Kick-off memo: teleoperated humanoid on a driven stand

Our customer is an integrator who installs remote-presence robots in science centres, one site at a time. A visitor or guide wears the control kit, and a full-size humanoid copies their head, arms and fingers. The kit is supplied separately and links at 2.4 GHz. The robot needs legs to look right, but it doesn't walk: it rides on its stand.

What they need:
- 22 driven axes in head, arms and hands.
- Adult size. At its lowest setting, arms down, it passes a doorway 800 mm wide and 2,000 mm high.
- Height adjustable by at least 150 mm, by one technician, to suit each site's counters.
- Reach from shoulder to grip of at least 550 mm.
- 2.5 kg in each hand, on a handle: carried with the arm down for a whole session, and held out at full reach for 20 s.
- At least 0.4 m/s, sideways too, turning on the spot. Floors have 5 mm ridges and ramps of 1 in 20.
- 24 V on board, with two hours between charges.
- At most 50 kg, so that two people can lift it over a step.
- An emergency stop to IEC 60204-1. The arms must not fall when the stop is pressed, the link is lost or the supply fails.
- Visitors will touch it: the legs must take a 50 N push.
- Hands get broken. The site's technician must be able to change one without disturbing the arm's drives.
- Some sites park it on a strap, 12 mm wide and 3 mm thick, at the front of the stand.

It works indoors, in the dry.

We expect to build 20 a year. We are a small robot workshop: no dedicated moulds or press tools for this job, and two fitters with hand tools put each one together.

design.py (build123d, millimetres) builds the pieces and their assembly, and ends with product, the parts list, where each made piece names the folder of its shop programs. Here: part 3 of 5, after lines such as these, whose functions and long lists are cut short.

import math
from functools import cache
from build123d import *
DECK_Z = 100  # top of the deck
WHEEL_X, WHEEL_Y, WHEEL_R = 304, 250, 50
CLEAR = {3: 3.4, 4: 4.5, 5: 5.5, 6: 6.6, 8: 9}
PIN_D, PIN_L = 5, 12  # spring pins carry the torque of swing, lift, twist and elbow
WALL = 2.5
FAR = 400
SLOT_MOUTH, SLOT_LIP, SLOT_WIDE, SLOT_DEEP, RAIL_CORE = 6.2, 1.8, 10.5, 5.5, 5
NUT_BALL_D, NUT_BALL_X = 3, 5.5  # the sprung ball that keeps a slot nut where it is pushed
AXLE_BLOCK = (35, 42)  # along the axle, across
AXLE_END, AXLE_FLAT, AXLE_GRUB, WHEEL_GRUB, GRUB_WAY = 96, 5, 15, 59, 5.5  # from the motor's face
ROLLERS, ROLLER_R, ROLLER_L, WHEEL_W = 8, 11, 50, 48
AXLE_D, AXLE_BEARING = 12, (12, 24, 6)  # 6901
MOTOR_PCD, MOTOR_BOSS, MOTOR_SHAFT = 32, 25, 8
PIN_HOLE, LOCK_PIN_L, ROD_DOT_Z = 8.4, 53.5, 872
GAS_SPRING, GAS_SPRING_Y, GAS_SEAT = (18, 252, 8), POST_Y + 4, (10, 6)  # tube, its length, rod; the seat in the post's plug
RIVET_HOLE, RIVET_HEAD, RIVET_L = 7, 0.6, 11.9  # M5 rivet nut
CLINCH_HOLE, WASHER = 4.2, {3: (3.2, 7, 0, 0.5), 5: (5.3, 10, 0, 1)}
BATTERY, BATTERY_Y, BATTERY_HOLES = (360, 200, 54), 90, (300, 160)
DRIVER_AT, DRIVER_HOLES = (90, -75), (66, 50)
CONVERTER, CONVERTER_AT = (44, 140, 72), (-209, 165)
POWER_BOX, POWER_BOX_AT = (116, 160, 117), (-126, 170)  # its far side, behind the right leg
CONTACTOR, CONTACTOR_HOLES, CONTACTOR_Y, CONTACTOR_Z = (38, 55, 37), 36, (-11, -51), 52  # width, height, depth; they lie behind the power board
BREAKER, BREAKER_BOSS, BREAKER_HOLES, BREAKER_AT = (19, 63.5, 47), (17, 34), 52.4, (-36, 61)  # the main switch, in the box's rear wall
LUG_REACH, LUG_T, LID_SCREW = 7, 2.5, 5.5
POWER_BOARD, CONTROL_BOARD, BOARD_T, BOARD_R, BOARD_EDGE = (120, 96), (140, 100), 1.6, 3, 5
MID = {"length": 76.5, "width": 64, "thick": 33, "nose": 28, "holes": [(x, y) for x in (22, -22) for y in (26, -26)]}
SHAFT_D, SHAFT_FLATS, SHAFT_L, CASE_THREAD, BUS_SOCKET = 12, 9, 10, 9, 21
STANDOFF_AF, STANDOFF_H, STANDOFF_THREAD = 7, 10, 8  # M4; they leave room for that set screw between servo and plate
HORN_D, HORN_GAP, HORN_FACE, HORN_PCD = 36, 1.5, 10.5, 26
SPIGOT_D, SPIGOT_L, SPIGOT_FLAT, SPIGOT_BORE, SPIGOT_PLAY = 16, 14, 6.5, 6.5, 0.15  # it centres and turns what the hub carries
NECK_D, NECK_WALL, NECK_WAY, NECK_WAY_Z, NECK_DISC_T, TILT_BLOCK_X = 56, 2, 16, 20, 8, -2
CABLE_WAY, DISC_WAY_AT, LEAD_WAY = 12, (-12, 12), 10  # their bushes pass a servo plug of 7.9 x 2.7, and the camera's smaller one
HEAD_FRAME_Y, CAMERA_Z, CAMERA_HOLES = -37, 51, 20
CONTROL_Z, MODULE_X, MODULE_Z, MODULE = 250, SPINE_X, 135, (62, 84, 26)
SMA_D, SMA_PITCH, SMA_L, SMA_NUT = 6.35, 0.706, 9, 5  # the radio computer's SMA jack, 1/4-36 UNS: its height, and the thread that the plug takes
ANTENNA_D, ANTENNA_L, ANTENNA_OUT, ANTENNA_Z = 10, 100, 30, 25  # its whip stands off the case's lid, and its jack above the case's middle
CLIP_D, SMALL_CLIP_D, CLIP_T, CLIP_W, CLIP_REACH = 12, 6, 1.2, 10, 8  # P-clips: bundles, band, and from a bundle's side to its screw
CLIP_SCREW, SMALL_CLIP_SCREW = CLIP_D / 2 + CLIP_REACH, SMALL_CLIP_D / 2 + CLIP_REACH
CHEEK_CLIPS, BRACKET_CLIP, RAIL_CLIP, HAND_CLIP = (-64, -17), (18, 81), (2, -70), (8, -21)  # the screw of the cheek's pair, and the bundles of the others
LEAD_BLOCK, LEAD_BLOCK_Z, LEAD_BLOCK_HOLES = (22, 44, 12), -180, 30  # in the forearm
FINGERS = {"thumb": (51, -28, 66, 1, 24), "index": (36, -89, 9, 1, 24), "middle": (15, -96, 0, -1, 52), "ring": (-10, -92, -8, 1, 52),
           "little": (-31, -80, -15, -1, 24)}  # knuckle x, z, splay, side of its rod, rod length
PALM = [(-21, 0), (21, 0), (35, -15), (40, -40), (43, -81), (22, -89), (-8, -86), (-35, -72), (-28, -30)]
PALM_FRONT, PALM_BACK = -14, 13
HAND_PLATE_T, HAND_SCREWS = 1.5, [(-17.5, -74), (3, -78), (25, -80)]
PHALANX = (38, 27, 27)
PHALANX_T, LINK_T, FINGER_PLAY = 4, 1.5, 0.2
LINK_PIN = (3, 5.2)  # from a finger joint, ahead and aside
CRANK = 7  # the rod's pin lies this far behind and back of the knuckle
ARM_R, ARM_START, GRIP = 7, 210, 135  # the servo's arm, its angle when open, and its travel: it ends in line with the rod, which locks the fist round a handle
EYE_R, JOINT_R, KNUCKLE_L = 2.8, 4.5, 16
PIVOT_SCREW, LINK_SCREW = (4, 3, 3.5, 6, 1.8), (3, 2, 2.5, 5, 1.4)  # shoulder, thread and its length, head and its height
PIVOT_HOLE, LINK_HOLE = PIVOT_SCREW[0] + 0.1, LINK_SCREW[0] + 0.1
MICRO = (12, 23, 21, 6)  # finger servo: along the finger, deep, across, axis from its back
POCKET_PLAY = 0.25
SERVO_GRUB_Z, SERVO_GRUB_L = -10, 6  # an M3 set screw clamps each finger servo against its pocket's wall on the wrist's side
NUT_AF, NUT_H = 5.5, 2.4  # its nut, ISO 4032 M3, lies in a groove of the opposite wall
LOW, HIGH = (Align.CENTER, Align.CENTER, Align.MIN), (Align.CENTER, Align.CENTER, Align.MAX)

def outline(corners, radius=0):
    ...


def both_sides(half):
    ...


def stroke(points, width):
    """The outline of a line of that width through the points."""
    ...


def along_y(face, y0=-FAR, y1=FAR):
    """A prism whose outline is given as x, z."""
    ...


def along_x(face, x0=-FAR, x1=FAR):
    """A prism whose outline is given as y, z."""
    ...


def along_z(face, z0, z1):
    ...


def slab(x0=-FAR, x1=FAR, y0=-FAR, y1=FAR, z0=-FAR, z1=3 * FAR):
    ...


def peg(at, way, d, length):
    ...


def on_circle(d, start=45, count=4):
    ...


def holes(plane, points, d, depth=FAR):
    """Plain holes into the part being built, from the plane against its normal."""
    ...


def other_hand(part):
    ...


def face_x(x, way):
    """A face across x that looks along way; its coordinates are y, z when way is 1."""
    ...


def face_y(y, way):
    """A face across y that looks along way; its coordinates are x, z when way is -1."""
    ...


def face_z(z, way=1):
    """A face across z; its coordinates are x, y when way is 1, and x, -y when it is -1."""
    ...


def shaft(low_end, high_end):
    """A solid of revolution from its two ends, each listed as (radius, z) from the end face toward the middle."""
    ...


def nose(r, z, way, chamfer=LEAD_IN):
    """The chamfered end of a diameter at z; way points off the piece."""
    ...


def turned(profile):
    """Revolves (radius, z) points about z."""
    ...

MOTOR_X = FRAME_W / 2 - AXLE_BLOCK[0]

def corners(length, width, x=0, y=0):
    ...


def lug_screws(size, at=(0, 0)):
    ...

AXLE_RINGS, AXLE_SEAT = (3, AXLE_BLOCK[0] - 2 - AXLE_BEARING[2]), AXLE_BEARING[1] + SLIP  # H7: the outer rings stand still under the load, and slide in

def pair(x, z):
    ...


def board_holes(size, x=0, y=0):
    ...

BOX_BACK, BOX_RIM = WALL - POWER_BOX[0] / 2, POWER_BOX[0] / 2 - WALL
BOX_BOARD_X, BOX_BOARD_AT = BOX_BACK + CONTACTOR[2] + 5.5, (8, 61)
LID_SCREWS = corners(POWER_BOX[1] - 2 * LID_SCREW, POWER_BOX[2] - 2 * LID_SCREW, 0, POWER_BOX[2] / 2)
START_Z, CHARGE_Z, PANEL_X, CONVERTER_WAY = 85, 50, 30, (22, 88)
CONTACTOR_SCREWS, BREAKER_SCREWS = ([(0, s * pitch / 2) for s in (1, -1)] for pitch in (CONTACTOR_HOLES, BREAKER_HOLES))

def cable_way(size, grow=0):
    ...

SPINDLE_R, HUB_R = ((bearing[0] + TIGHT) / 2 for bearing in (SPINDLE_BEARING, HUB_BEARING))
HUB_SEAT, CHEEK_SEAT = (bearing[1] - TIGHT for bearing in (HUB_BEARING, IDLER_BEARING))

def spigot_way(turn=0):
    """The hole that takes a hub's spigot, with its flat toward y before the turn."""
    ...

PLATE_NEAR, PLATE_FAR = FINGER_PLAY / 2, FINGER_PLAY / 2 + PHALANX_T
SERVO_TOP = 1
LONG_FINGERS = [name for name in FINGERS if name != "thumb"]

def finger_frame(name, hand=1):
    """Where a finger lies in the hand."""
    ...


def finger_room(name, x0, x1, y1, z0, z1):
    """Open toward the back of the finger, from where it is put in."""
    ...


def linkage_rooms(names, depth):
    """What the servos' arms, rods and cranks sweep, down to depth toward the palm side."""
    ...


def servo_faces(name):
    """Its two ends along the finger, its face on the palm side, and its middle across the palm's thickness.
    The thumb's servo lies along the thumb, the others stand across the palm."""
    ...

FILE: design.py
NUT_SEAT, NUT_CORNERS = 2 * POCKET_PLAY + NUT_H, NUT_AF / math.cos(math.radians(30))  # from the servo to the groove's floor; the nut over its corners


def servo_rooms(name):
    """The pocket, the groove for the nut, and the way by which the set screw and its key come from the palm's edge."""
    (plane, side), (near, far, depth, middle), half = finger_frame(name), servo_faces(name), NUT_AF / 2 + POCKET_PLAY
    return [finger_room(name, near, far + 2 * POCKET_PLAY, depth, SERVO_TOP - MICRO[2] - POCKET_PLAY, SERVO_TOP + 0.5),
            finger_room(name, far, far + NUT_SEAT, middle + NUT_CORNERS / 2 + POCKET_PLAY, SERVO_GRUB_Z - half, SERVO_GRUB_Z + half),
            plane * peg((far, middle, side * SERVO_GRUB_Z), (1, 0, 0), CLEAR[3], -far)]


def knuckle_outline(play=0, back=MICRO[3]):
    return [(-KNUCKLE_L - play, -back), (-4, -back), (-4, 4 + play), (-KNUCKLE_L + 4 + play, 4 + play), (-KNUCKLE_L + 4 + play, 9 + play), (-KNUCKLE_L - play, 9 + play)]


def hand_outline():
    x, z, splay, *_ = FINGERS["thumb"]
    mound = Pos(x, z) * Rot(0, 0, splay - 90) * outline([(-5.5, 4), (-5.5, -13), (-36, -13), (-36, 8), (-27, 8)])
    return outline(PALM, 6), mound


CROSS_SCREW, HAND_CLIP_SCREW = (0, -SPIGOT_L / 2), (HAND_CLIP[0] - SMALL_CLIP_SCREW, HAND_CLIP[1])


@cache
def make_left_palm():
    palm_face, mound = hand_outline()
    back = face_y(PALM_BACK, 1)
    with BuildPart() as palm:
        add(along_y(palm_face, PALM_FRONT, PALM_BACK))
        fillet(palm.edges().group_by(Axis.Y)[0], 2.5)
        add(along_y(mound, PALM_FRONT - 2, PALM_BACK))  # ball of the thumb
        add(linkage_rooms(FINGERS, 4.5), mode=Mode.SUBTRACT)
        for name in FINGERS:
            plane, side = finger_frame(name)
            add(servo_rooms(name), mode=Mode.SUBTRACT)
            add(plane * along_z(outline(knuckle_outline(POCKET_PLAY, 40)), *sorted((-side * (PLATE_FAR + POCKET_PLAY), 0))), mode=Mode.SUBTRACT)
        add(along_z(spigot_way(), -SPIGOT_L - 0.5, 0), mode=Mode.SUBTRACT)
        holes(back, [CROSS_SCREW], CLEAR[4], PALM_BACK - PALM_FRONT - 2)
        holes(back, [(-x, z) for x, z in HAND_SCREWS], 1.8, 7)
        holes(back, [(-HAND_CLIP_SCREW[0], HAND_CLIP_SCREW[1])], 2.3, 10)
    return palm.part


def make_right_palm():
    return other_hand(make_left_palm())


def lead_holes():
    """Where each finger servo's lead leaves the back of the hand, as x, z."""
    spots = []
    for name, (*_, rod) in FINGERS.items():
        plane, side = finger_frame(name)
        spots.append(plane.from_local_coords((-rod, 0, -11 * side) if name in LONG_FINGERS else (-rod - 8, -9, -14 * side)))
    return [(p.X, p.Z) for p in spots]


def make_hand_plate():
    """Turned over for the right hand."""
    inside = face_y(PALM_BACK, -1)
    with BuildPart() as plate:
        add([along_y(face, PALM_BACK, PALM_BACK + HAND_PLATE_T) for face in hand_outline()])
        add(linkage_rooms(LONG_FINGERS, 0), mode=Mode.SUBTRACT)
        holes(inside, HAND_SCREWS, 2.5)
        holes(inside, [HAND_CLIP_SCREW], CLEAR[3])
        holes(inside, [CROSS_SCREW], CLEAR[4])
        holes(inside, lead_holes(), LEAD_WAY)
    return plate.part


def lobe(joint, pin):
    """Joins a joint's eye to a pin's, with a straight flank each side."""
    a, b = Vector(*joint), Vector(*pin)
    turn = math.degrees(math.acos((JOINT_R - EYE_R) / (b - a).length))
    ways = [(b - a).normalized().rotate(Axis.Z, s * turn) for s in (1, -1)]
    flank = [a + ways[0] * JOINT_R, b + ways[0] * EYE_R, b + ways[1] * EYE_R, a + ways[1] * JOINT_R]
    with BuildSketch() as shape:
        add(outline([(p.X, p.Y) for p in flank]))
        with Locations(joint):
            Circle(JOINT_R)
        with Locations(pin):
            Circle(EYE_R)
    return shape.face()


AHEAD, ASIDE = LINK_PIN


def phalanx(faces, window, free, pivots, pins):
    with BuildPart() as bone:
        with BuildSketch():
            add(faces)
            if window:
                with Locations((sum(window) / 2, 0)):
                    SlotOverall(window[1] - window[0], 3, mode=Mode.SUBTRACT)
        extrude(amount=PHALANX_T)
        if free:
            holes(face_z(PHALANX_T), free, PIVOT_HOLE)
        if pivots:
            holes(face_z(PHALANX_T), pivots, PIVOT_SCREW[1])
        holes(face_z(PHALANX_T), pins, LINK_SCREW[1])
    return bone.part


def shank(length):
    return outline([(0, -4), (length, -4), (length, 4), (0, 4)])


def make_knuckle():
    root = outline(knuckle_outline()[:2] + [(0, -4), (0, 4)] + knuckle_outline()[3:])
    return phalanx([root, lobe((0, 0), (AHEAD, -ASIDE))], None, [], [(0, 0)], [(AHEAD, -ASIDE)])


def make_first_phalanx():
    length = PHALANX[0]
    pins = [(-CRANK, -CRANK), (length + AHEAD, -ASIDE)]
    return phalanx([shank(length), lobe((0, 0), pins[0]), lobe((length, 0), pins[1])], (9, length - 9), [(0, 0)], [(length, 0)], pins)


def make_second_phalanx():
    length = PHALANX[1]
    end = Pos(length, 0) * Face(Wire.make_circle(JOINT_R))
    return phalanx([shank(length), lobe((0, 0), LINK_PIN), end], (9, length - 7), [(0, 0), (length, 0)], [], [LINK_PIN])


def make_fingertip():
    length = PHALANX[2]
    tip = outline([(0, -4), (length - 9, -4), (length, 0), (length, 5), (0, 4)], [0, 10, 3, 2.5, 0])
    return phalanx([tip, lobe((0, 0), LINK_PIN)], (9, length - 8), [], [(0, 0)], [LINK_PIN])


def link(path):
    with BuildPart() as strip:
        with BuildSketch():
            add(stroke(path, 3))
            with Locations(path[0], path[-1]):
                Circle(EYE_R)
        extrude(amount=LINK_T)
        holes(face_z(LINK_T), [path[0], path[-1]], LINK_HOLE)
    return strip.part


def s_link(length):
    return link([(0, 0), (7, 0.8), (length - 8, 2 * ASIDE - 0.8), (length, 2 * ASIDE)])


def make_long_link():
    return s_link(PHALANX[0])


def make_short_link():
    return s_link(PHALANX[1])


def arm_pin(rod):
    """Where the servo's arm holds the rod of an open finger."""
    return ARM_R * math.cos(math.radians(ARM_START)) - rod, ARM_R * math.sin(math.radians(ARM_START))


def push_rod(name):
    x, y = arm_pin(FINGERS[name][4])
    return link([(0, 0), (-CRANK - x, -CRANK - y)])


def make_short_rod():
    return push_rod("index")


def make_long_rod():
    return push_rod("middle")


# ---------------------------------------------------------------- bought parts, drawn by their outsides

SOCKET_AF = {2: 1.5, 3: 2.5, 4: 3, 5: 4, 6: 5, 8: 6}


def key_socket(z, across, depth):
    add(along_z(outline(on_circle(across / math.cos(math.radians(30)), 0, 6)), z - depth, z), mode=Mode.SUBTRACT)


def make_cap_screw(d, length):
    head = {3: 5.5, 4: 7, 5: 8.5, 6: 10, 8: 13}[d] / 2
    with BuildPart() as screw:  # ISO 4762
        add(turned([(0, -length), (d / 2, -length), (d / 2, 0), (head, 0), (head, 0.9 * d), (head - 0.1 * d, d), (0, d)]))
        key_socket(d, SOCKET_AF[d], 0.55 * d)
    return screw.part


def make_button_screw(d, length):
    head, high = {3: 5.7, 4: 7.6, 5: 9.5, 6: 10.5}[d] / 2, 0.55 * d
    with BuildPart() as screw:  # ISO 7380
        add(turned([(0, -length), (d / 2, -length), (d / 2, 0), (head, 0), (head, 0.15 * high), (0.8 * head, 0.6 * high), (0.45 * head, high), (0, high)]))
        key_socket(high, {3: 2, 4: 2.5, 5: 3, 6: 4}[d], 0.6 * high)
    return screw.part


def make_countersunk_screw(d, length):
    with BuildPart() as screw:  # ISO 10642
        add(turned([(0, -length), (d / 2, -length), (d / 2, -0.62 * d), (1.12 * d, 0), (0, 0)]))
        key_socket(0, {3: 2, 4: 2.5}[d], 0.4 * d)
    return screw.part


def make_set_screw(d, length):
    with BuildPart() as screw:  # ISO 4026
        Cylinder(d / 2, length, align=HIGH)
        key_socket(0, d / 2, 2)
    return screw.part


def make_tapping_screw(d, length):
    with BuildPart() as screw:
        add(turned([(0, -length), (0.1 * d, -length), (d / 2, 0.8 * d - length), (d / 2, 0), (0.93 * d, 0), (0.93 * d, 0.48 * d), (0.6 * d, 0.8 * d), (0, 0.8 * d)]))
        add([slab(-a, a, -b, b, 0.4 * d, d) for a, b in ((0.45 * d, 0.1 * d), (0.1 * d, 0.45 * d))], mode=Mode.SUBTRACT)
    return screw.part


PIVOT_GRIP, LINK_GRIP = (t + FINGER_PLAY + 0.1 for t in (PHALANX_T, LINK_T))


def make_shoulder_screw(size, grip):
    """From its shoulder, which seats on the tapped plate."""
    shoulder, d, threaded, head, high = size
    with BuildPart() as screw:
        add(turned([(0, -threaded), (d / 2, -threaded), (d / 2, 0), (shoulder / 2, 0), (shoulder / 2, grip), (head / 2, grip), (head / 2, grip + high), (0, grip + high)]))
        key_socket(grip + high, shoulder / 2, high - 0.4)
    return screw.part


def make_sleeve(bore, outside, z0, z1):
    with BuildPart() as sleeve:
        add(turned([(bore / 2, z0), (outside / 2, z0), (outside / 2, z1), (bore / 2, z1)]))
    return sleeve.part


def make_cable_bush(hole, length):
    bore, rim = hole / 2 - 0.7, hole / 2 + 0.8
    with BuildPart() as bush:
        add(turned([(bore, -length), (hole / 2, -length), (hole / 2, 0), (rim, 0), (rim, 0.8), (bore + 0.4, 0.8), (bore, 0.4)]))
    return bush.part


def ring_split(bearing):
    return bearing[0] + 0.32 * (bearing[1] - bearing[0])


def make_inner_ring(bearing):
    r, outer, width = bearing[0] / 2, ring_split(bearing) / 2, bearing[2]
    with BuildPart() as ring:
        add(turned([(r, 0.3), (r + 0.3, 0), (outer, 0), (outer, width), (r + 0.3, width), (r, width - 0.3)]))
    return ring.part

def make_outer_ring(bearing, flange=None):
    """With its balls and seals."""
    _, outside, width = bearing
    inner, lip = ring_split(bearing) / 2 + 0.1, (outside - 0.3 * (outside - bearing[0])) / 2
    rim = [(flange[0] / 2, 0), (flange[0] / 2, flange[1]), (outside / 2, flange[1])] if flange else [(outside / 2 - 0.3, 0), (outside / 2, 0.3)]
    with BuildPart() as ring:
        add(turned([(inner, 0.3), (lip, 0.3), (lip, 0), *rim, (outside / 2, width - 0.3), (outside / 2 - 0.3, width), (lip, width), (lip, width - 0.3), (inner, width - 0.3)]))
    return ring.part


def make_circlip(groove):
    inner, thick = groove[0] / 2, groove[1] - 0.1
    with BuildPart() as ring:  # DIN 471
        with BuildSketch():
            with Locations((0, 0.5)):
                Circle(inner + 2)
            with Locations((0, -inner - 1)):
                RectangleRounded(10.4, 5, 1.6)
            Circle(inner, mode=Mode.SUBTRACT)
            Rectangle(3, 2 * inner, align=(Align.CENTER, Align.MAX), mode=Mode.SUBTRACT)
            with Locations(*pair(3.3, -inner - 1.5)):
                Circle(0.85, mode=Mode.SUBTRACT)
        extrude(amount=-thick)
    return ring.part


def make_slot_nut():
    """From the profile's face; it slides along x. Its ball is drawn as the slot's floor presses it in."""
    side = [(2.9, -0.6), (2.9, -SLOT_LIP), (4.9, -SLOT_LIP), (4.9, -3.4), (3.2, -5.1)]
    with BuildPart() as nut:
        add(along_x(outline(both_sides(side)), -5, NUT_BALL_X + NUT_BALL_D))
        holes(face_z(0), [(0, 0)], 5)
        with Locations((NUT_BALL_X, 0, NUT_BALL_D / 2 - SLOT_DEEP)):
            Sphere(NUT_BALL_D / 2)
    return nut.part


def make_hex_nut():
    with BuildPart() as nut:  # ISO 4032 M3
        add(along_z(outline(on_circle(NUT_CORNERS, 0, 6)), 0, NUT_H))
        holes(face_z(NUT_H), [(0, 0)], 3)
    return nut.part


def make_standoff():
    with BuildPart() as standoff:
        with BuildSketch():
            RegularPolygon(STANDOFF_AF / 2, 6, major_radius=False)
        extrude(amount=STANDOFF_H)
        add(peg((0, 0, 0), (0, 0, -1), 4, STANDOFF_THREAD))
        holes(face_z(STANDOFF_H), [(0, 0)], 4, STANDOFF_THREAD)
    return standoff.part


def make_lock_pin():
    with BuildPart() as pin:
        add(turned([(0, -LOCK_PIN_L), (3, -LOCK_PIN_L), (4, 1 - LOCK_PIN_L), (4, 0), (6, 0), (6, 2.5), (4, 2.5), (4, 11.5), (0, 11.5)]))
        with Locations((0, -10, 8)):
            Torus(11.6, 0.9)  # pull ring
    return pin.part


def make_spring_pin():
    r = PIN_D / 2
    with BuildPart() as pin:  # ISO 8752, as it sits in its hole
        add(turned([(r - 1, -PIN_L), (r - 0.5, -PIN_L), (r, 1 - PIN_L), (r, -1), (r - 0.5, 0), (r - 1, 0)]))
        add(slab(-0.3, 0.3, y1=0), mode=Mode.SUBTRACT)
    return pin.part


def make_rivet_nut():
    with BuildPart() as nut:
        add(turned([(2.5, -RIVET_L), (RIVET_HOLE / 2, -RIVET_L), (RIVET_HOLE / 2, 0), (3.95, 0), (3.95, RIVET_HEAD), (2.8, RIVET_HEAD), (2.8, 5.5 - RIVET_L), (2.5, 5.5 - RIVET_L)]))
    return nut.part


def make_clinch_nut():
    with BuildPart() as nut:
        add(turned([(1.5, -0.9), (CLINCH_HOLE / 2, -0.9), (CLINCH_HOLE / 2, 0), (3.15, 0), (3.15, 1.5), (1.5, 1.5)]))
    return nut.part


def make_gas_spring_tube():
    """It hangs from the shoulder of its M6 stud."""
    d, length, rod = GAS_SPRING
    with BuildPart() as tube:
        add(turned([(0, 10), (3, 10), (3, 0), (d / 2 - 2, 0), (d / 2, -2), (d / 2, 1 - length), (d / 2 - 1, -length), (rod / 2 + 0.1, -length), (rod / 2 + 0.1, -6), (0, -6)]))
    return tube.part


def make_gas_spring_rod():
    _, length, d = GAS_SPRING
    with BuildPart() as rod:
        add(shaft(nose(d / 2, 0, -1, 1), nose(d / 2, length - 8, 1)))
    return rod.part


def make_cable_clip(d):
    """Drawn shut; the cable runs along y."""
    screw = d / 2 + CLIP_REACH
    with BuildSketch() as band:
        with Locations((0, d / 2 + CLIP_T)):
            Circle(d / 2 + CLIP_T)
        Rectangle(screw + 5, 2 * CLIP_T, align=Align.MIN)
        with Locations((0, d / 2 + CLIP_T)):
            Circle(d / 2, mode=Mode.SUBTRACT)
    with BuildPart() as clip:
        add(along_y(band.face(), -CLIP_W / 2, CLIP_W / 2))
        holes(face_z(2 * CLIP_T), [(screw, 0)], 4.4)
    return clip.part


def make_edge_guard(way, thick):
    """A U-strip round a cable way in a plate that lies on z = 0."""
    skin, leg = 0.8, 2
    with BuildPart() as guard:
        add(along_z(cable_way(way, leg), -skin, thick + skin))
        add(along_z(cable_way(way, leg + 1) - cable_way(way), 0, thick), mode=Mode.SUBTRACT)
        add(along_z(cable_way(way, -skin), -FAR, FAR), mode=Mode.SUBTRACT)
        Box(1, FAR, FAR, align=(Align.CENTER, Align.MIN, Align.CENTER), mode=Mode.SUBTRACT)  # where the strip's ends meet
    return guard.part


def make_neck_grommet():
    """As it sits in the tube's curved wall."""
    r, way = NECK_D / 2, ((0, 0, 0), (0, 1, 0))
    ring = lambda inner, outer: turned([(inner, -20), (outer, -20), (outer, 20), (inner, 20)])
    with BuildPart() as grommet:
        add(ring(r - NECK_WALL - 2, r + 2) & peg(*way, NECK_WAY + 4, NECK_D))
        add(ring(r - NECK_WALL, r) - peg(*way, NECK_WAY, NECK_D), mode=Mode.SUBTRACT)
        add(peg(*way, NECK_WAY - 4, NECK_D), mode=Mode.SUBTRACT)
    return grommet.part


def make_servo_case(size):
    """Output face on z = 0."""
    front, half, thick = size["nose"], size["width"] / 2, size["thick"]
    tail = front - size["length"]
    edge = lambda inset: outline([(front - inset, half - inset), (tail + inset, half - inset), (tail + inset, inset - half), (front - inset, inset - half)], [10, 6, 6, 10])
    with BuildPart() as case:
        add(along_z(edge(0), -thick, 0))
        add([along_z(edge(-1) - edge(0.6), z, z + 1) for z in (-9, 8 - thick)], mode=Mode.SUBTRACT)  # seams of the gear cover and the floor
        holes(face_z(0), [(0, 0)], SHAFT_D + 0.1, 8)
        for plane in (face_z(0), face_z(-thick, -1)):
            holes(plane, size["holes"], 4, CASE_THREAD)
        holes(face_z(-thick, -1), [(0, 0)], 5, CASE_THREAD)
        socket = outline([(-11, -5), (11, -5), (11, 3), (9, 5), (-9, 5), (-11, 3)])  # keyed, for two bus plugs
        add(along_z(Pos(tail + BUS_SOCKET, 0) * Rot(0, 0, 90 * (size is MID)) * socket, -thick, 4 - thick), mode=Mode.SUBTRACT)
        if size is MID:
            add([along_y(Pos(tail + BUS_SOCKET, -thick / 2) * socket, y, y + 4) for y in (-half, half - 4)], mode=Mode.SUBTRACT)
    return case.part


def make_servo_shaft():
    with BuildPart() as shaft:
        add(peg((0, 0, -7.9), (0, 0, 1), SHAFT_D, SHAFT_L + 7.9))
        add([slab(y0=SHAFT_FLATS / 2, z0=HORN_GAP - 0.5), slab(y1=-SHAFT_FLATS / 2, z0=HORN_GAP - 0.5)], mode=Mode.SUBTRACT)
        holes(face_z(SHAFT_L), [(0, 0)], 5, CASE_THREAD)
    return shaft.part


def make_finger_servo_case():
    wide, deep, across, back = MICRO
    with BuildPart() as case:
        add(along_z(outline(corners(wide, deep, 0, deep / 2 - back), 0.8), SERVO_TOP - across, SERVO_TOP))
        holes(face_z(SERVO_TOP), [(0, 0)], 4.1, 4)
    return case.part


def make_finger_servo_arm():
    with BuildPart() as arm:
        add(peg((0, 0, SERVO_TOP - 3.9), (0, 0, 1), 4, 6))
        add(along_z(outline([(-3.3, -3.3), (ARM_R + 2.4, -2.3), (ARM_R + 2.4, 2.3), (-3.3, 3.3)], [2.9, 2.2, 2.2, 2.9]), SERVO_TOP + 0.6, PLATE_FAR))
        holes(face_z(PLATE_FAR), [(ARM_R, 0)], 2)
    return arm.part


WHEEL_Z = WHEEL_X - MOTOR_X  # the wheel's middle, from the motor's face


def roller_places(hand):
    return [Rot(0, 0, 360 / ROLLERS * k) * Pos(0, ROLLER_R - WHEEL_R, 0) * Rot(0, 45 * hand, 0) for k in range(ROLLERS)]


def make_wheel_body(hand):
    """Two star plates, the rollers' pins and the hub, about the wheel's middle."""
    half, reach = WHEEL_W / 2, (WHEEL_W / 2 - 1) * math.sqrt(2)
    with BuildPart() as wheel:
        for way in (1, -1):
            tips = [(place * Pos(0, 0, way * reach)).position for place in roller_places(hand)]
            notches = [tip.rotate(Axis.Z, 180 / ROLLERS) * 0.62 for tip in tips]
            star = [(p.X, p.Y) for tip, notch in zip(tips, notches) for p in (tip.rotate(Axis.Z, -6) * 1.06, tip.rotate(Axis.Z, 6) * 1.06, notch)]
            add(along_z(outline(star), *sorted((way * half, way * (half - 1.4)))))
        add([place * peg((0, 0, -reach), (0, 0, 1), 4, 2 * reach) for place in roller_places(hand)])
        add(peg((0, 0, WHEEL_GRUB - WHEEL_Z - 7), (0, 0, 1), 24, WHEEL_Z - WHEEL_GRUB + 7 + half + 2))
        holes(face_z(WHEEL_GRUB - WHEEL_Z - 7, -1), [(0, 0)], AXLE_D + 0.04)
        holes(face_y(-12, -1), [(0, WHEEL_GRUB - WHEEL_Z)], 5, 12)
    return wheel.part


def make_roller():
    half = ROLLER_L / 2
    with BuildPart() as roller:
        with BuildSketch(Plane.XZ):
            with BuildLine():
                Polyline((6.8, half), (2.05, half), (2.05, -half), (6.8, -half))
                ThreePointArc((6.8, -half), (ROLLER_R, 0), (6.8, half))
            make_face()
        revolve(axis=Axis.Z)
    return roller.part


def make_battery():
    length, width, height = BATTERY
    with BuildPart() as pack:
        add(along_z(outline(corners(length, width), 8), 0, height))
        holes(face_z(0, -1), corners(*BATTERY_HOLES), 5, 8)
        add(slab(-172, -150, width / 2 - 1, width / 2 + 8, 34, 46))  # keyed plug
    return pack.part


def make_wheel_driver():
    with BuildPart() as driver:
        add(along_z(outline(corners(DRIVER_HOLES[0] + 8, DRIVER_HOLES[1] + 8), 3), 0, 3))
        add([slab(x, x + 2.5, -19, 19, 3, 16) for x in range(-22, 23, 7)] + [slab(-24, 24, y, y + 8, 3, 14) for y in (-28, 20)])  # fins and terminals
        holes(face_z(3), corners(*DRIVER_HOLES), CLEAR[3])
    return driver.part


def make_module(size, fins=0):
    """A cased module with a lug at each end."""
    width, length, height = size
    with BuildPart() as module:
        add(along_z(outline(corners(width, length), 2), 0, height))
        add(along_z(outline(corners(min(width, 26), length + 2 * LUG_REACH + 12), 3), 0, LUG_T))
        holes(face_z(LUG_T), lug_screws(size), CLEAR[3])
        if fins:
            add([slab(x - 2, x + 2, z0=height - 6) for x in range(-24, 25, 48 // fins)], mode=Mode.SUBTRACT)
    return module.part


def make_radio_computer():
    with BuildPart() as computer:
        add(make_module(MODULE))
        add(peg((0, ANTENNA_Z, MODULE[2]), (0, 0, 1), SMA_D, SMA_L))
    return computer.part


def make_antenna():
    """From the lid of the radio computer; the whip hangs down behind the belly."""
    foot, r = SMA_L - SMA_NUT, ANTENNA_D / 2
    with BuildPart() as antenna:
        add(peg((0, 0, foot), (0, 0, 1), ANTENNA_D - 1, ANTENNA_OUT - foot))
        add(peg((0, ANTENNA_D, ANTENNA_OUT), (0, -1, 0), ANTENNA_D, ANTENNA_L))
        fillet(antenna.edges().sort_by(Axis.Y)[0], r - 1)
        holes(face_z(foot, -1), [(0, 0)], SMA_D, SMA_NUT)
    return antenna.part


def make_converter_lid():
    with BuildPart() as lid:
        add(along_z(outline(corners(*CONVERTER[:2]), 2), 0, 2))
        holes(face_z(2), [p for y in range(-54, 55, 36) for p in pair(CONVERTER[0] / 2 - 7, y)], 5, 1)  # its sunk screws
    return lid.part


def make_converter_terminals():
    with BuildPart() as strip:
        Box(34, 6, 16)
        holes(face_y(-3, -1), [(x, 0) for x in (-12, -4, 4, 12)], 5, 2)
    return strip.part


CONTACTOR_STUD, BREAKER_STUD = (10, 12), (22, 15)  # from the middle, and length
CONTACTOR_LEAD = -8


def make_contactor():
    """Its mounting face is z = 0, and its studs point along y."""
    width, height, depth = CONTACTOR
    with BuildPart() as contactor:
        add(along_y(outline(corners(width, depth, 0, depth / 2), 4), -height / 2, height / 2))
        add([peg((x, height / 2, depth / 2), (0, 1, 0), d, length) for x, _ in pair(CONTACTOR_STUD[0], 0) for d, length in ((5, CONTACTOR_STUD[1]), (10, 6))])  # studs with their nuts
        holes(face_y(-height / 2, -1), [(CONTACTOR_LEAD, depth - 9)], 5, 4)  # the lead of coil and mirror contact comes out here
        holes(face_z(0, -1), CONTACTOR_SCREWS, 4, 8)
    return contactor.part


def make_main_switch():
    """From the panel's back."""
    width, height, depth = BREAKER
    with BuildPart() as breaker:
        add(along_z(outline(corners(width, height), 1), -depth, 0))
        add(along_z(outline(corners(*BREAKER_BOSS), 1), 0, 5))
        add(along_x(outline([(-3, 4), (7, 4), (14, 17), (9, 19)], 1), -5, 5))
        add([peg((0, s * BREAKER_STUD[0], -depth), (0, 0, -1), d, length) for s in (1, -1) for d, length in ((6, BREAKER_STUD[1]), (11, 7))])  # studs with their nuts
        holes(face_z(0), BREAKER_SCREWS, 3, 7)
    return breaker.part


def make_panel_part(thread, collar, collar_h, behind):
    """A socket that a nut holds in one hole; the panel's front is z = 0."""
    with BuildPart() as part:
        add(turned([(0, -behind), (thread / 2 - 1.5, -behind), (thread / 2 - 1.5, -12), (thread / 2, -12), (thread / 2, 0), (collar / 2, 0), (collar / 2, collar_h),
                    (collar / 2 - 2, collar_h), (collar / 2 - 2, collar_h + 2), (0, collar_h + 2)]))
    return part.part


def make_panel_nut(thread):
    with BuildPart() as nut:
        add(along_z(outline(on_circle(thread * 1.2 + 4, 0, 6)), -3, 0))
        holes(face_z(0), [(0, 0)], thread)
    return nut.part


LEAD_BLOCK_SCREWS = [(0, s * LEAD_BLOCK_HOLES / 2) for s in (1, -1)]


def make_lead_block():
    """Takes the hand cable's plug at +y, and six servo plugs at -y."""
    width, length, height = LEAD_BLOCK
    with BuildPart() as block:
        add(along_z(outline(corners(width, length), 1.5), -height, 0))
        add([slab(-7, 7, length / 2 - 4, length, -9, -3), slab(-9.5, 9.5, -length, 4 - length / 2, -10, -2)], mode=Mode.SUBTRACT)
        holes(face_z(0), LEAD_BLOCK_SCREWS, 3, 6)
    return block.part


def make_camera():
    with BuildPart() as camera:
        add(along_z(outline(corners(CAMERA_HOLES + 10, CAMERA_HOLES + 10), 3), 0, 26))
        add(turned([(0, 26), (8, 26), (8, 42), (10, 44), (10, 50), (7, 50), (7, 49), (0, 49)]))
        holes(face_z(0, -1), corners(CAMERA_HOLES, CAMERA_HOLES), 3, 7)
    return camera.part


# ---------------------------------------------------------------- units from their data sheets

HOBBY_SERVO_CL = 40.4  # case length
HOBBY_SERVO_W = 20  # case width
HOBBY_SERVO_EARS = 54.5  # length over the ears
HOBBY_SERVO_ET = 2.5  # ear thickness
HOBBY_SERVO_HX = 49.5  # pitch of the ear holes along the case
HOBBY_SERVO_HY = 10  # pitch of the ear holes across the case; 0 if one hole an ear
HOBBY_SERVO_HOLE = 4.4  # ear hole
HOBBY_SERVO_UP = 10  # case top above the ears' underside
HOBBY_SERVO_DOWN = 26.7  # case bottom below the ears' underside
HOBBY_SERVO_AX = 10.1  # output's axis from the nearer end of the case
HOBBY_SERVO_BOSS = 13  # collar round the output, diameter
HOBBY_SERVO_BH = 1.6  # collar's height
HOBBY_SERVO_GEAR = 10  # second round cover beside the collar, diameter
HOBBY_SERVO_SPLINE = 5.9  # output spline's outer diameter
HOBBY_SERVO_TEETH = 25  # spline teeth
HOBBY_SERVO_SH = 3.8  # spline's height above the collar
HOBBY_SERVO_SCREW = 3  # horn screw's thread
HOBBY_SERVO_WIRE = 1.3  # width of one wire in the flat lead


def make_hobby_servo_case():
    mid = HOBBY_SERVO_AX - HOBBY_SERVO_CL / 2
    with BuildPart() as case:
        with Locations((mid, 0, (HOBBY_SERVO_UP - HOBBY_SERVO_DOWN) / 2)):
            Box(HOBBY_SERVO_CL, HOBBY_SERVO_W, HOBBY_SERVO_UP + HOBBY_SERVO_DOWN)
        fillet(case.edges().filter_by(Axis.Z), HOBBY_SERVO_W * 0.05)
        for z in (HOBBY_SERVO_UP - 0.28 * (HOBBY_SERVO_UP + HOBBY_SERVO_DOWN) * 0.5, 0.25 * HOBBY_SERVO_UP - 0.75 * HOBBY_SERVO_DOWN):  # seams between lid, middle and floor
            with BuildSketch(Plane.XY.offset(z)):
                with Locations((mid, 0)):
                    Rectangle(HOBBY_SERVO_CL + 1, HOBBY_SERVO_W + 1)
                    Rectangle(HOBBY_SERVO_CL - 0.5, HOBBY_SERVO_W - 0.5, mode=Mode.SUBTRACT)
            extrude(amount=0.25, mode=Mode.SUBTRACT)
        with BuildSketch():
            with Locations((mid, 0)):
                RectangleRounded(HOBBY_SERVO_EARS, HOBBY_SERVO_W, HOBBY_SERVO_W * 0.08)
                with Locations(*[(x, y) for x in (-HOBBY_SERVO_HX / 2, HOBBY_SERVO_HX / 2) for y in (-HOBBY_SERVO_HY / 2, HOBBY_SERVO_HY / 2)]):
                    Circle(HOBBY_SERVO_HOLE / 2, mode=Mode.SUBTRACT)
        extrude(amount=HOBBY_SERVO_ET)
        with Locations((0, 0, HOBBY_SERVO_UP + HOBBY_SERVO_BH / 2)):
            Cylinder(HOBBY_SERVO_BOSS / 2, HOBBY_SERVO_BH)
        with Locations((-HOBBY_SERVO_BOSS / 2 - HOBBY_SERVO_GEAR * 0.15, 0, HOBBY_SERVO_UP + HOBBY_SERVO_BH / 2)):
            Cylinder(HOBBY_SERVO_GEAR / 2, HOBBY_SERVO_BH)
        with Locations((0, 0, HOBBY_SERVO_UP + HOBBY_SERVO_BH)):
            Hole(HOBBY_SERVO_SPLINE / 2 + 0.2, 2)
        with Locations((HOBBY_SERVO_AX, 0, 4 - HOBBY_SERVO_DOWN)):
            Box(3, 3 * HOBBY_SERVO_WIRE + 0.6, HOBBY_SERVO_WIRE + 0.6, mode=Mode.SUBTRACT)  # where the lead comes out
    return case.part


def make_hobby_servo_output():
    low, top = HOBBY_SERVO_UP + HOBBY_SERVO_BH - 2, HOBBY_SERVO_UP + HOBBY_SERVO_BH + HOBBY_SERVO_SH
    with BuildPart() as output:
        with Locations((0, 0, (low + top) / 2)):
            Cylinder(HOBBY_SERVO_SPLINE / 2, top - low)
        with Locations((0, 0, top - HOBBY_SERVO_SH / 2 + 0.2)):
            with PolarLocations(HOBBY_SERVO_SPLINE / 2, HOBBY_SERVO_TEETH):
                Box(0.1 * HOBBY_SERVO_SPLINE, 1.3 * HOBBY_SERVO_SPLINE / HOBBY_SERVO_TEETH, HOBBY_SERVO_SH - 0.4, mode=Mode.SUBTRACT)  # between the teeth
        with Locations((0, 0, top)):
            Hole(HOBBY_SERVO_SCREW / 2, HOBBY_SERVO_SH + 1)
    return output.part


PLANETARY_GEAR_MOTOR_D = 42  # gearbox diameter
PLANETARY_GEAR_MOTOR_MOTOR = 41.8  # motor diameter
PLANETARY_GEAR_MOTOR_GEAR = 50  # gearbox length, longer with each stage
PLANETARY_GEAR_MOTOR_CAN = 67  # motor length behind it
PLANETARY_GEAR_MOTOR_ENC = 14  # encoder's length behind the motor, without its plug; 0 without one
PLANETARY_GEAR_MOTOR_SHAFT = 8  # shaft diameter
PLANETARY_GEAR_MOTOR_FLAT = 7  # shaft thickness at the flat
PLANETARY_GEAR_MOTOR_CUT = 16  # length of the flat
PLANETARY_GEAR_MOTOR_E = 22  # shaft length from the front face
PLANETARY_GEAR_MOTOR_BOSS = 25  # centring boss diameter
PLANETARY_GEAR_MOTOR_BH = 2.5  # centring boss height
PLANETARY_GEAR_MOTOR_PCD = 32  # bolt circle
PLANETARY_GEAR_MOTOR_N = 4  # tapped holes
PLANETARY_GEAR_MOTOR_MS = 4  # thread of the holes
PLANETARY_GEAR_MOTOR_DEEP = 8  # depth of the holes


def make_planetary_gear_motor_gearbox():
    with BuildPart() as box:
        with Locations((0, 0, -PLANETARY_GEAR_MOTOR_GEAR / 2)):
            Cylinder(PLANETARY_GEAR_MOTOR_D / 2, PLANETARY_GEAR_MOTOR_GEAR)
        chamfer(box.edges(), 0.4)
        with BuildSketch(Plane.XY.offset(-PLANETARY_GEAR_MOTOR_DEEP - 1), Plane.XY.offset(2 - PLANETARY_GEAR_MOTOR_GEAR)):
            Circle(PLANETARY_GEAR_MOTOR_D / 2)
            Circle(PLANETARY_GEAR_MOTOR_D / 2 - 0.4, mode=Mode.SUBTRACT)
        extrude(amount=0.5, mode=Mode.SUBTRACT)  # joints of front cover, ring gear and motor flange
        with Locations((0, 0, PLANETARY_GEAR_MOTOR_BH / 2)):
            Cylinder(PLANETARY_GEAR_MOTOR_BOSS / 2, PLANETARY_GEAR_MOTOR_BH)
        with PolarLocations(PLANETARY_GEAR_MOTOR_PCD / 2, PLANETARY_GEAR_MOTOR_N, 45):
            Cylinder(PLANETARY_GEAR_MOTOR_MS / 2, 2 * PLANETARY_GEAR_MOTOR_DEEP, mode=Mode.SUBTRACT)
        Cylinder(PLANETARY_GEAR_MOTOR_SHAFT / 2 + 0.1, 2 * PLANETARY_GEAR_MOTOR_DEEP, mode=Mode.SUBTRACT)
    return box.part


def make_planetary_gear_motor_motor():
    end = -PLANETARY_GEAR_MOTOR_GEAR - PLANETARY_GEAR_MOTOR_CAN
    with BuildPart() as motor:
        with Locations((0, 0, end + PLANETARY_GEAR_MOTOR_CAN / 2)):
            Cylinder(PLANETARY_GEAR_MOTOR_MOTOR / 2, PLANETARY_GEAR_MOTOR_CAN)
        fillet(motor.edges().group_by(Axis.Z)[0], PLANETARY_GEAR_MOTOR_MOTOR * 0.03)
        with Locations((0, 0, end + PLANETARY_GEAR_MOTOR_CAN * 0.45)):
            Cylinder(PLANETARY_GEAR_MOTOR_MOTOR / 2 + 0.08, PLANETARY_GEAR_MOTOR_CAN * 0.6)  # flux ring rolled round the can
        if PLANETARY_GEAR_MOTOR_ENC:
            with Locations((0, 0, end - PLANETARY_GEAR_MOTOR_ENC / 2)):
                Cylinder(PLANETARY_GEAR_MOTOR_MOTOR * 0.45, PLANETARY_GEAR_MOTOR_ENC)  # encoder under its cap
            with Locations((0, -PLANETARY_GEAR_MOTOR_MOTOR * 0.2, end - PLANETARY_GEAR_MOTOR_ENC - 2)):
                Box(15, 5, 5)  # six-way plug
            with Locations((0, -PLANETARY_GEAR_MOTOR_MOTOR * 0.2, end - PLANETARY_GEAR_MOTOR_ENC - 3)):
                Box(13, 3.6, 4, mode=Mode.SUBTRACT)
        else:
            with Locations((0, 0, end - 1)):
                Cylinder(PLANETARY_GEAR_MOTOR_MOTOR * 0.16, 2)  # rear bearing
            with Locations((PLANETARY_GEAR_MOTOR_MOTOR * 0.33, 0, end - 2.5), (-PLANETARY_GEAR_MOTOR_MOTOR * 0.33, 0, end - 2.5)):
                Box(0.5, PLANETARY_GEAR_MOTOR_MOTOR * 0.09, 7)  # terminals
    return motor.part


def make_planetary_gear_motor_shaft():
    with BuildPart() as shaft:
        with Locations((0, 0, (PLANETARY_GEAR_MOTOR_E - PLANETARY_GEAR_MOTOR_DEEP) / 2)):
            Cylinder(PLANETARY_GEAR_MOTOR_SHAFT / 2, PLANETARY_GEAR_MOTOR_E + PLANETARY_GEAR_MOTOR_DEEP)
        chamfer(shaft.edges().group_by(Axis.Z)[-1], 0.4)
        with Locations((PLANETARY_GEAR_MOTOR_FLAT, 0, PLANETARY_GEAR_MOTOR_E - PLANETARY_GEAR_MOTOR_CUT / 2)):
            Box(PLANETARY_GEAR_MOTOR_SHAFT, PLANETARY_GEAR_MOTOR_SHAFT, PLANETARY_GEAR_MOTOR_CUT, mode=Mode.SUBTRACT)  # the flat
    return shaft.part


PANEL_PUSH_BUTTON_BARREL = 12  # barrel thread, major diameter
PANEL_PUSH_BUTTON_HEAD = 14  # head diameter
PANEL_PUSH_BUTTON_HEAD_H = 1.5  # head height
PANEL_PUSH_BUTTON_BUTTON = 9  # button diameter
PANEL_PUSH_BUTTON_RAISE = 0.3  # how far the button stands above the head
PANEL_PUSH_BUTTON_TRAVEL = 1.5  # button travel
PANEL_PUSH_BUTTON_THREAD_L = 12  # threaded length behind the panel's front
PANEL_PUSH_BUTTON_DEPTH = 18  # depth behind the panel's front, without the tabs
PANEL_PUSH_BUTTON_TABS = [[-2.5, 0], [2.5, 0]]  # tabs' places, x and y
PANEL_PUSH_BUTTON_TAB_L = 5  # tab length
PANEL_PUSH_BUTTON_NUT = 14  # nut across flats
PANEL_PUSH_BUTTON_PANEL = 2  # panel thickness for which the nut is drawn
PANEL_PUSH_BUTTON_RING = []  # diameter of the light ring, on lit sizes


def make_panel_push_button_body():
    with BuildPart() as body:
        with Locations((0, 0, PANEL_PUSH_BUTTON_HEAD_H / 2)):
            Cylinder(PANEL_PUSH_BUTTON_HEAD / 2, PANEL_PUSH_BUTTON_HEAD_H)
        chamfer(body.edges().sort_by(Axis.Z)[-1], 0.8)
        with Locations((0, 0, -PANEL_PUSH_BUTTON_THREAD_L / 2)):
            Cylinder(PANEL_PUSH_BUTTON_BARREL / 2, PANEL_PUSH_BUTTON_THREAD_L)
        with Locations((0, 0, -PANEL_PUSH_BUTTON_DEPTH / 2)):
            Cylinder(PANEL_PUSH_BUTTON_BARREL / 2 - 1, PANEL_PUSH_BUTTON_DEPTH)  # plastic switch block
        with Locations(*[(x, y, -PANEL_PUSH_BUTTON_DEPTH - PANEL_PUSH_BUTTON_TAB_L / 2) for x, y in PANEL_PUSH_BUTTON_TABS]):
            Box(0.5, 2.2 if PANEL_PUSH_BUTTON_BARREL < 14 else 2.8, PANEL_PUSH_BUTTON_TAB_L)
        with Locations(*[Location((x, y, -PANEL_PUSH_BUTTON_DEPTH - PANEL_PUSH_BUTTON_TAB_L + 2), (0, 90, 0)) for x, y in PANEL_PUSH_BUTTON_TABS]):
            Cylinder(0.6, 1, mode=Mode.SUBTRACT)
        for ring in PANEL_PUSH_BUTTON_RING:  # light ring round the button
            with Locations((0, 0, PANEL_PUSH_BUTTON_HEAD_H)):
                Cylinder(ring / 2, 0.5, mode=Mode.SUBTRACT)
        with Locations((0, 0, PANEL_PUSH_BUTTON_HEAD_H - 2.6 - PANEL_PUSH_BUTTON_TRAVEL)):
            Cylinder(PANEL_PUSH_BUTTON_BUTTON / 2 + 0.1, 9, align=(Align.CENTER, Align.CENTER, Align.MIN), mode=Mode.SUBTRACT)
    return body.part


def make_panel_push_button_button():
    with BuildPart() as button:
        with Locations((0, 0, PANEL_PUSH_BUTTON_HEAD_H - 2.5)):
            Cylinder(PANEL_PUSH_BUTTON_BUTTON / 2, 2.5 + PANEL_PUSH_BUTTON_RAISE, align=(Align.CENTER, Align.CENTER, Align.MIN))
        fillet(button.edges().sort_by(Axis.Z)[-1], 0.25)
    return button.part


def make_panel_push_button_nut():
    with BuildPart() as nut:
        with BuildSketch(Plane.XY.offset(-PANEL_PUSH_BUTTON_PANEL)):
            RegularPolygon(PANEL_PUSH_BUTTON_NUT / 2, 6, major_radius=False)
            Circle(PANEL_PUSH_BUTTON_BARREL / 2 + 0.04, mode=Mode.SUBTRACT)
        extrude(amount=-3)
    return nut.part


EMERGENCY_STOP_D = 22  # threaded body in the hole
EMERGENCY_STOP_COLLAR = 29.5  # collar diameter
EMERGENCY_STOP_COLLAR_H = 11  # collar height
EMERGENCY_STOP_HEAD = 40  # mushroom head diameter
EMERGENCY_STOP_HEAD_H = 19  # head height
EMERGENCY_STOP_RISE = 39  # head's top above the panel, without a key
EMERGENCY_STOP_TRAVEL = 5  # travel to the latch
EMERGENCY_STOP_KEY_D = 0  # lock barrel in the head, 0 for twist release
EMERGENCY_STOP_PANEL = 2  # panel thickness that it is drawn for
EMERGENCY_STOP_MAX_PANEL = 5  # thickest panel
EMERGENCY_STOP_NUT = 29  # fixing ring diameter
EMERGENCY_STOP_NUT_H = 6  # fixing ring height
EMERGENCY_STOP_DEEP = 47  # depth behind the panel's front, without solder tabs
EMERGENCY_STOP_BLOCK_W = 10  # width of one contact block
EMERGENCY_STOP_BLOCK_L = 38  # length of the contact blocks
EMERGENCY_STOP_BLOCKS = 2  # contact blocks side by side
EMERGENCY_STOP_SCREW = 5.5  # head of a terminal screw, turned from behind (0: solder tabs)
EMERGENCY_STOP_TERM_W = 0  # solder tab's width (0: screw terminals)
EMERGENCY_STOP_TERM_T = 0  # solder tab's thickness
EMERGENCY_STOP_TERM_L = 0  # solder tab's length


def make_emergency_stop_body():
    with BuildPart() as body:
        Cylinder(EMERGENCY_STOP_COLLAR / 2, EMERGENCY_STOP_COLLAR_H, align=(Align.CENTER, Align.CENTER, Align.MIN))
        fillet(body.edges().group_by(Axis.Z)[-1], 1.2)
        Cylinder(EMERGENCY_STOP_D / 2, EMERGENCY_STOP_MAX_PANEL + EMERGENCY_STOP_NUT_H + 2, rotation=(180, 0, 0), align=(Align.CENTER, Align.CENTER, Align.MIN))
        with Locations((0, 0, EMERGENCY_STOP_COLLAR_H)):
            Cylinder(0.41 * EMERGENCY_STOP_D + 0.15, 2 * EMERGENCY_STOP_TRAVEL + 2, mode=Mode.SUBTRACT)  # the head's stem slides here
    return body.part


def make_emergency_stop_head():
    with BuildPart() as head:
        with Locations((0, 0, EMERGENCY_STOP_RISE - EMERGENCY_STOP_HEAD_H / 2)):
            Cylinder(EMERGENCY_STOP_HEAD / 2, EMERGENCY_STOP_HEAD_H)
        fillet(head.edges().group_by(Axis.Z)[-1], 0.5 * EMERGENCY_STOP_HEAD_H)
        fillet(head.edges().group_by(Axis.Z)[0], 1.5)
        with Locations((0, 0, EMERGENCY_STOP_COLLAR_H - 0.8)):
            Cylinder(0.41 * EMERGENCY_STOP_D, EMERGENCY_STOP_RISE - EMERGENCY_STOP_COLLAR_H - 2, align=(Align.CENTER, Align.CENTER, Align.MIN))
        if EMERGENCY_STOP_KEY_D:
            with Locations((0, 0, EMERGENCY_STOP_RISE - 1)):
                Cylinder(EMERGENCY_STOP_KEY_D / 2, 5, align=(Align.CENTER, Align.CENTER, Align.MIN))
            with Locations((0, 0, EMERGENCY_STOP_RISE + 4)):
                Box(2, 0.55 * EMERGENCY_STOP_KEY_D, 6, mode=Mode.SUBTRACT)  # keyway
        else:
            with BuildSketch(Plane.XY.offset(EMERGENCY_STOP_RISE)):  # arrows that show the way to turn
                for a in (0, 120, 240):
                    SlotArc(CenterArc((0, 0), 0.19 * EMERGENCY_STOP_HEAD, a, 60), 0.035 * EMERGENCY_STOP_HEAD)
                    with Locations(Location((0.19 * EMERGENCY_STOP_HEAD * math.cos(math.radians(a)), 0.19 * EMERGENCY_STOP_HEAD * math.sin(math.radians(a)), 0), (0, 0, a + 30))):
                        RegularPolygon(0.07 * EMERGENCY_STOP_HEAD, 3)
            extrude(amount=-0.7, mode=Mode.SUBTRACT)
    return head.part


def make_emergency_stop_nut():
    with BuildPart() as nut:
        with Locations((0, 0, -EMERGENCY_STOP_PANEL - EMERGENCY_STOP_NUT_H / 2)):
            Cylinder(EMERGENCY_STOP_NUT / 2, EMERGENCY_STOP_NUT_H)
            with PolarLocations(EMERGENCY_STOP_NUT / 2, 12):
                Cylinder(0.05 * EMERGENCY_STOP_NUT, EMERGENCY_STOP_NUT_H, mode=Mode.SUBTRACT)
            Cylinder(EMERGENCY_STOP_D / 2, EMERGENCY_STOP_NUT_H, mode=Mode.SUBTRACT)
    return nut.part


def make_emergency_stop_contacts():
    top = -EMERGENCY_STOP_MAX_PANEL - EMERGENCY_STOP_NUT_H - 2
    with BuildPart() as contacts:
        with Locations((0, 0, top - 3)):
            Box(EMERGENCY_STOP_COLLAR, EMERGENCY_STOP_COLLAR, 6)  # coupling on the body's end
        fillet(contacts.edges().filter_by(Axis.Z), 2)
        with Locations((0, 0, (top - 6 - EMERGENCY_STOP_DEEP) / 2)):
            with GridLocations(EMERGENCY_STOP_BLOCK_W, 0, EMERGENCY_STOP_BLOCKS, 1):
                Box(EMERGENCY_STOP_BLOCK_W - 0.3, EMERGENCY_STOP_BLOCK_L, EMERGENCY_STOP_DEEP + top - 6)
        if EMERGENCY_STOP_SCREW:
            with GridLocations(EMERGENCY_STOP_BLOCK_W, EMERGENCY_STOP_BLOCK_L, EMERGENCY_STOP_BLOCKS, 2):
                with Locations((0, 0, 8 - EMERGENCY_STOP_DEEP)):
                    Box(4.5, 12, 4.5, mode=Mode.SUBTRACT)  # the wire goes in at the block's end
            with GridLocations(EMERGENCY_STOP_BLOCK_W, EMERGENCY_STOP_BLOCK_L - 10, EMERGENCY_STOP_BLOCKS, 2):
                with Locations((0, 0, -EMERGENCY_STOP_DEEP)):
                    Cylinder(EMERGENCY_STOP_SCREW / 2 + 0.5, 6, mode=Mode.SUBTRACT)
                with Locations((0, 0, 2.2 - EMERGENCY_STOP_DEEP)):
                    Cylinder(EMERGENCY_STOP_SCREW / 2, 2.4)  # terminal screw, sunk
                with Locations((0, 0, 1 - EMERGENCY_STOP_DEEP)):
                    Box(EMERGENCY_STOP_SCREW, 1, 1.6, mode=Mode.SUBTRACT)
        else:
            with Locations((0, 0, -EMERGENCY_STOP_DEEP - EMERGENCY_STOP_TERM_L / 2)):
                with GridLocations(EMERGENCY_STOP_BLOCK_W, EMERGENCY_STOP_BLOCK_L - 1.6 * EMERGENCY_STOP_TERM_W, EMERGENCY_STOP_BLOCKS, 2):
                    Box(EMERGENCY_STOP_TERM_W, EMERGENCY_STOP_TERM_T, EMERGENCY_STOP_TERM_L)
    return contacts.part


# ---------------------------------------------------------------- where each copy goes, in the order of assembly

PLACES, BODIES, JOINS, JOINTS, LOOPS, DRIVES, GROUPS, STEPS, NAMED = {}, {"stand": []}, [], [], [], [], [], [[]], {}
UP, DOWN, AHEAD_WAY, BEHIND = (0, 0, 1), (0, 0, -1), (0, -1, 0), (0, 1, 0)
SIDES = {1: "left", -1: "right"}


def frame(origin, z, x):
    return Location(Plane(origin, x_dir=x, z_dir=z))


def spot(place, point=(0, 0, 0)):
    return [round(v, 6) for v in (place * Pos(*point)).position]


def heading(place, way=UP):
    return [round(v, 9) for v in (place * Pos(*way)).position - place.position]


def copy_at(piece, place, body):
    PLACES.setdefault(piece, []).append(place)
    name = f"{piece}-{len(PLACES[piece])}"
    BODIES.setdefault(body, []).append(name)
    return name


def step(names, way=None, travel=60):
    STEPS[-1].append({"put": names, **({"from": list(way), "travel": travel} if way else {})})


def put(piece, place, body, way=None, travel=60, join=None):
    """One copy, brought in from way; join is (other copy, kind)."""
    name = copy_at(piece, place, body)
    step([name], way, travel)
    if join:
        JOINS.append([name, *join])
    return name


def put_all(piece, place, points, body, travel=None, join=None):
    """Copies at points of a face, brought in along its normal."""
    place = Location(place) if isinstance(place, Plane) else place
    names = [copy_at(piece, place * Pos(*p), body) for p in points]
    step(names, heading(place), travel or (float(piece.rpartition("x")[2]) + 4 if "screw" in piece else 20))
    JOINS.extend([name, *join] for name in names if join)
    return names


def put_unit(parts, way=None, travel=60):
    """The parts of one bought unit, each as (piece, place, body)."""
    names = [copy_at(*part) for part in parts]
    step(names, way, travel)
    return names


def with_washers(screw, size, place, points, body):
    place = Location(place) if isinstance(place, Plane) else place
    put_all(f"Washer M{size}", place, points, body)
    return put_all(screw, place * Pos(0, 0, WASHER[size][3]), points, body)


def cable_clip(place, body, screw="Button screw M3x8", small=False):
    put("Small cable clip" if small else "Cable clip", place, body, heading(place), 20)
    with_washers(screw, 3, place * Pos(0, 0, 2 * CLIP_T), [(SMALL_CLIP_SCREW if small else CLIP_SCREW, 0)], body)


def begin():
    STEPS.append([])


def finish(name):
    GROUPS.append({"group": name, "steps": STEPS.pop()})
    return ["@" + name]


def on(place, plane):
    return place * Location(plane)


def hinge(name, parent, child, place, reach=None, way=UP, **more):
    JOINTS.append({"name": name, "type": "hinge", "on": parent, "moves": child, "at": spot(place), "axis": heading(place, way), **({"range": reach} if reach else {}), **more})


def drive(joint, by, rated, peak, speed):
    """Peak is the unit's stall torque; rated is about a third of it, which the unit holds without a limit of time."""
    DRIVES.append({"joint": joint, "by": by, "rated": rated, "peak": peak, "speed": speed, "brake": False})


def bearing(kind, place, outer_body, inner_body, way, travel=40):
    return put_unit([(f"{kind} outer ring", place, outer_body), (f"{kind} inner ring", place, inner_body)], heading(place, way), travel)


def slot_nuts(place, points, body, way, travel):
    """Nuts slid into a profile's slots before its ends are closed; their sprung balls keep them in place without a screw. The slots run along the face's y."""
    for point in points:
        put("Slot nut", place * Pos(*point) * Rot(0, 0, 90), body, way, travel)

def wheel_drive(s, t):
    name = f"{'front' if t < 0 else 'rear'} {SIDES[s]} wheel"
    at = frame((s * MOTOR_X, t * WHEEL_Y, WHEEL_R), (s, 0, 0), (0, s, 0))
    out, inward = heading(at), heading(at, DOWN)
    begin()
    axle = put("Axle", at, name)
    rings = [bearing("Axle bearing", at * Pos(0, 0, z), "stand", name, way, 90) for z, way in zip(AXLE_RINGS, (DOWN, UP))]
    on_bearings = finish(f"{name} axle")
    begin()
    put("Axle block", at, "stand")
    step(on_bearings, inward, 110)
    JOINS.extend([inner, axle, "press"] for _, inner in rings)
    put("Axle shim", at * Pos(0, 0, AXLE_RINGS[0]), "stand", inward, 20)  # the motor's boss keeps the bearings in
    motor = put_unit([("Wheel gearbox", at, "stand"), ("Wheel motor", at, "stand"), ("Wheel motor shaft", at * Rot(0, 0, -90), name)], inward, 40)
    put_all("Cap screw M4x40", at * Pos(0, 0, AXLE_BLOCK[0]), on_circle(MOTOR_PCD), "stand")
    put_all("Set screw M5x6", on(at, face_y(MOTOR_SHAFT / 2 - PLANETARY_GEAR_MOTOR_FLAT - 6, -1)), [(0, AXLE_GRUB)], name, 25)
    hand, middle = -s * t, at * Pos(0, 0, WHEEL_Z)  # the axes of the four rollers on the floor form a diamond
    wheel = put_unit([(f"{SIDES[hand].capitalize()}-hand wheel", middle, name), *[("Roller", middle * p, name) for p in roller_places(hand)]], out, 60)
    put_all("Set screw M5x6", on(at, face_y(-AXLE_FLAT - 6, -1)), [(0, WHEEL_GRUB)], name, 12)
    hinge(name, "stand", name, at, way=(0, 0, s))
    drive(name, motor[::2], 2.7, 8, 570)
    NAMED.setdefault("wheels", []).append([name, *wheel[1:]])
    return finish(f"{name} drive")


def power_box():
    at = Pos(*POWER_BOX_AT, DECK_Z)
    rear = on(at, face_y(POWER_BOX[1] / 2, 1))
    begin()
    put("Power box", at, "stand")
    panel = rear * Pos(-BREAKER_AT[0], BREAKER_AT[1])
    STEPS[-1].append({"put": [copy_at("Main switch", panel * Pos(0, 0, -WALL), "stand")], "path": [[0, -24, 0], [POWER_BOX[0], 0, 0]]})
    put_all("Button screw M3x8", panel, BREAKER_SCREWS, "stand")
    for y in CONTACTOR_Y:
        seat = on(at, face_x(BOX_BACK, 1)) * Pos(y, CONTACTOR_Z)
        put("Contactor", seat, "stand", (1, 0, 0), POWER_BOX[0])
        put_all("Button screw M4x8", seat * Pos(0, 0, -WALL) * Rot(180, 0, 0), CONTACTOR_SCREWS, "stand")
    board = on(at, face_x(BOX_BOARD_X, 1)) * Pos(*BOX_BOARD_AT)
    put("Power board", board, "stand", (1, 0, 0), 80)
    put_all("Tapping screw 2.9x9.5", board * Pos(0, 0, BOARD_T), board_holes(POWER_BOARD), "stand")
    start, charge = (rear * Pos(-PANEL_X, z) for z in (START_Z, CHARGE_Z))
    put_unit([("Start button", start, "stand"), ("Start button cap", start, "start button")], BEHIND, 30)
    JOINTS.append({"name": "start", "type": "slide", "on": "stand", "moves": "start button", "at": spot(start), "axis": heading(start, DOWN), "range": [0, PANEL_PUSH_BUTTON_TRAVEL]})
    put("Start button nut", start * Pos(0, 0, PANEL_PUSH_BUTTON_PANEL - WALL), "stand", AHEAD_WAY, 24)
    put("Charge socket", charge, "stand", BEHIND, 30)
    put("Charge socket nut", charge * Pos(0, 0, -WALL), "stand", AHEAD_WAY, 22)
    lid = on(at, face_x(BOX_RIM, 1))
    put("Power lid", lid, "stand", (1, 0, 0), 20)
    put_all("Tapping screw 2.9x9.5", lid * Pos(0, 0, WALL), LID_SCREWS, "stand")
    return finish("power box")
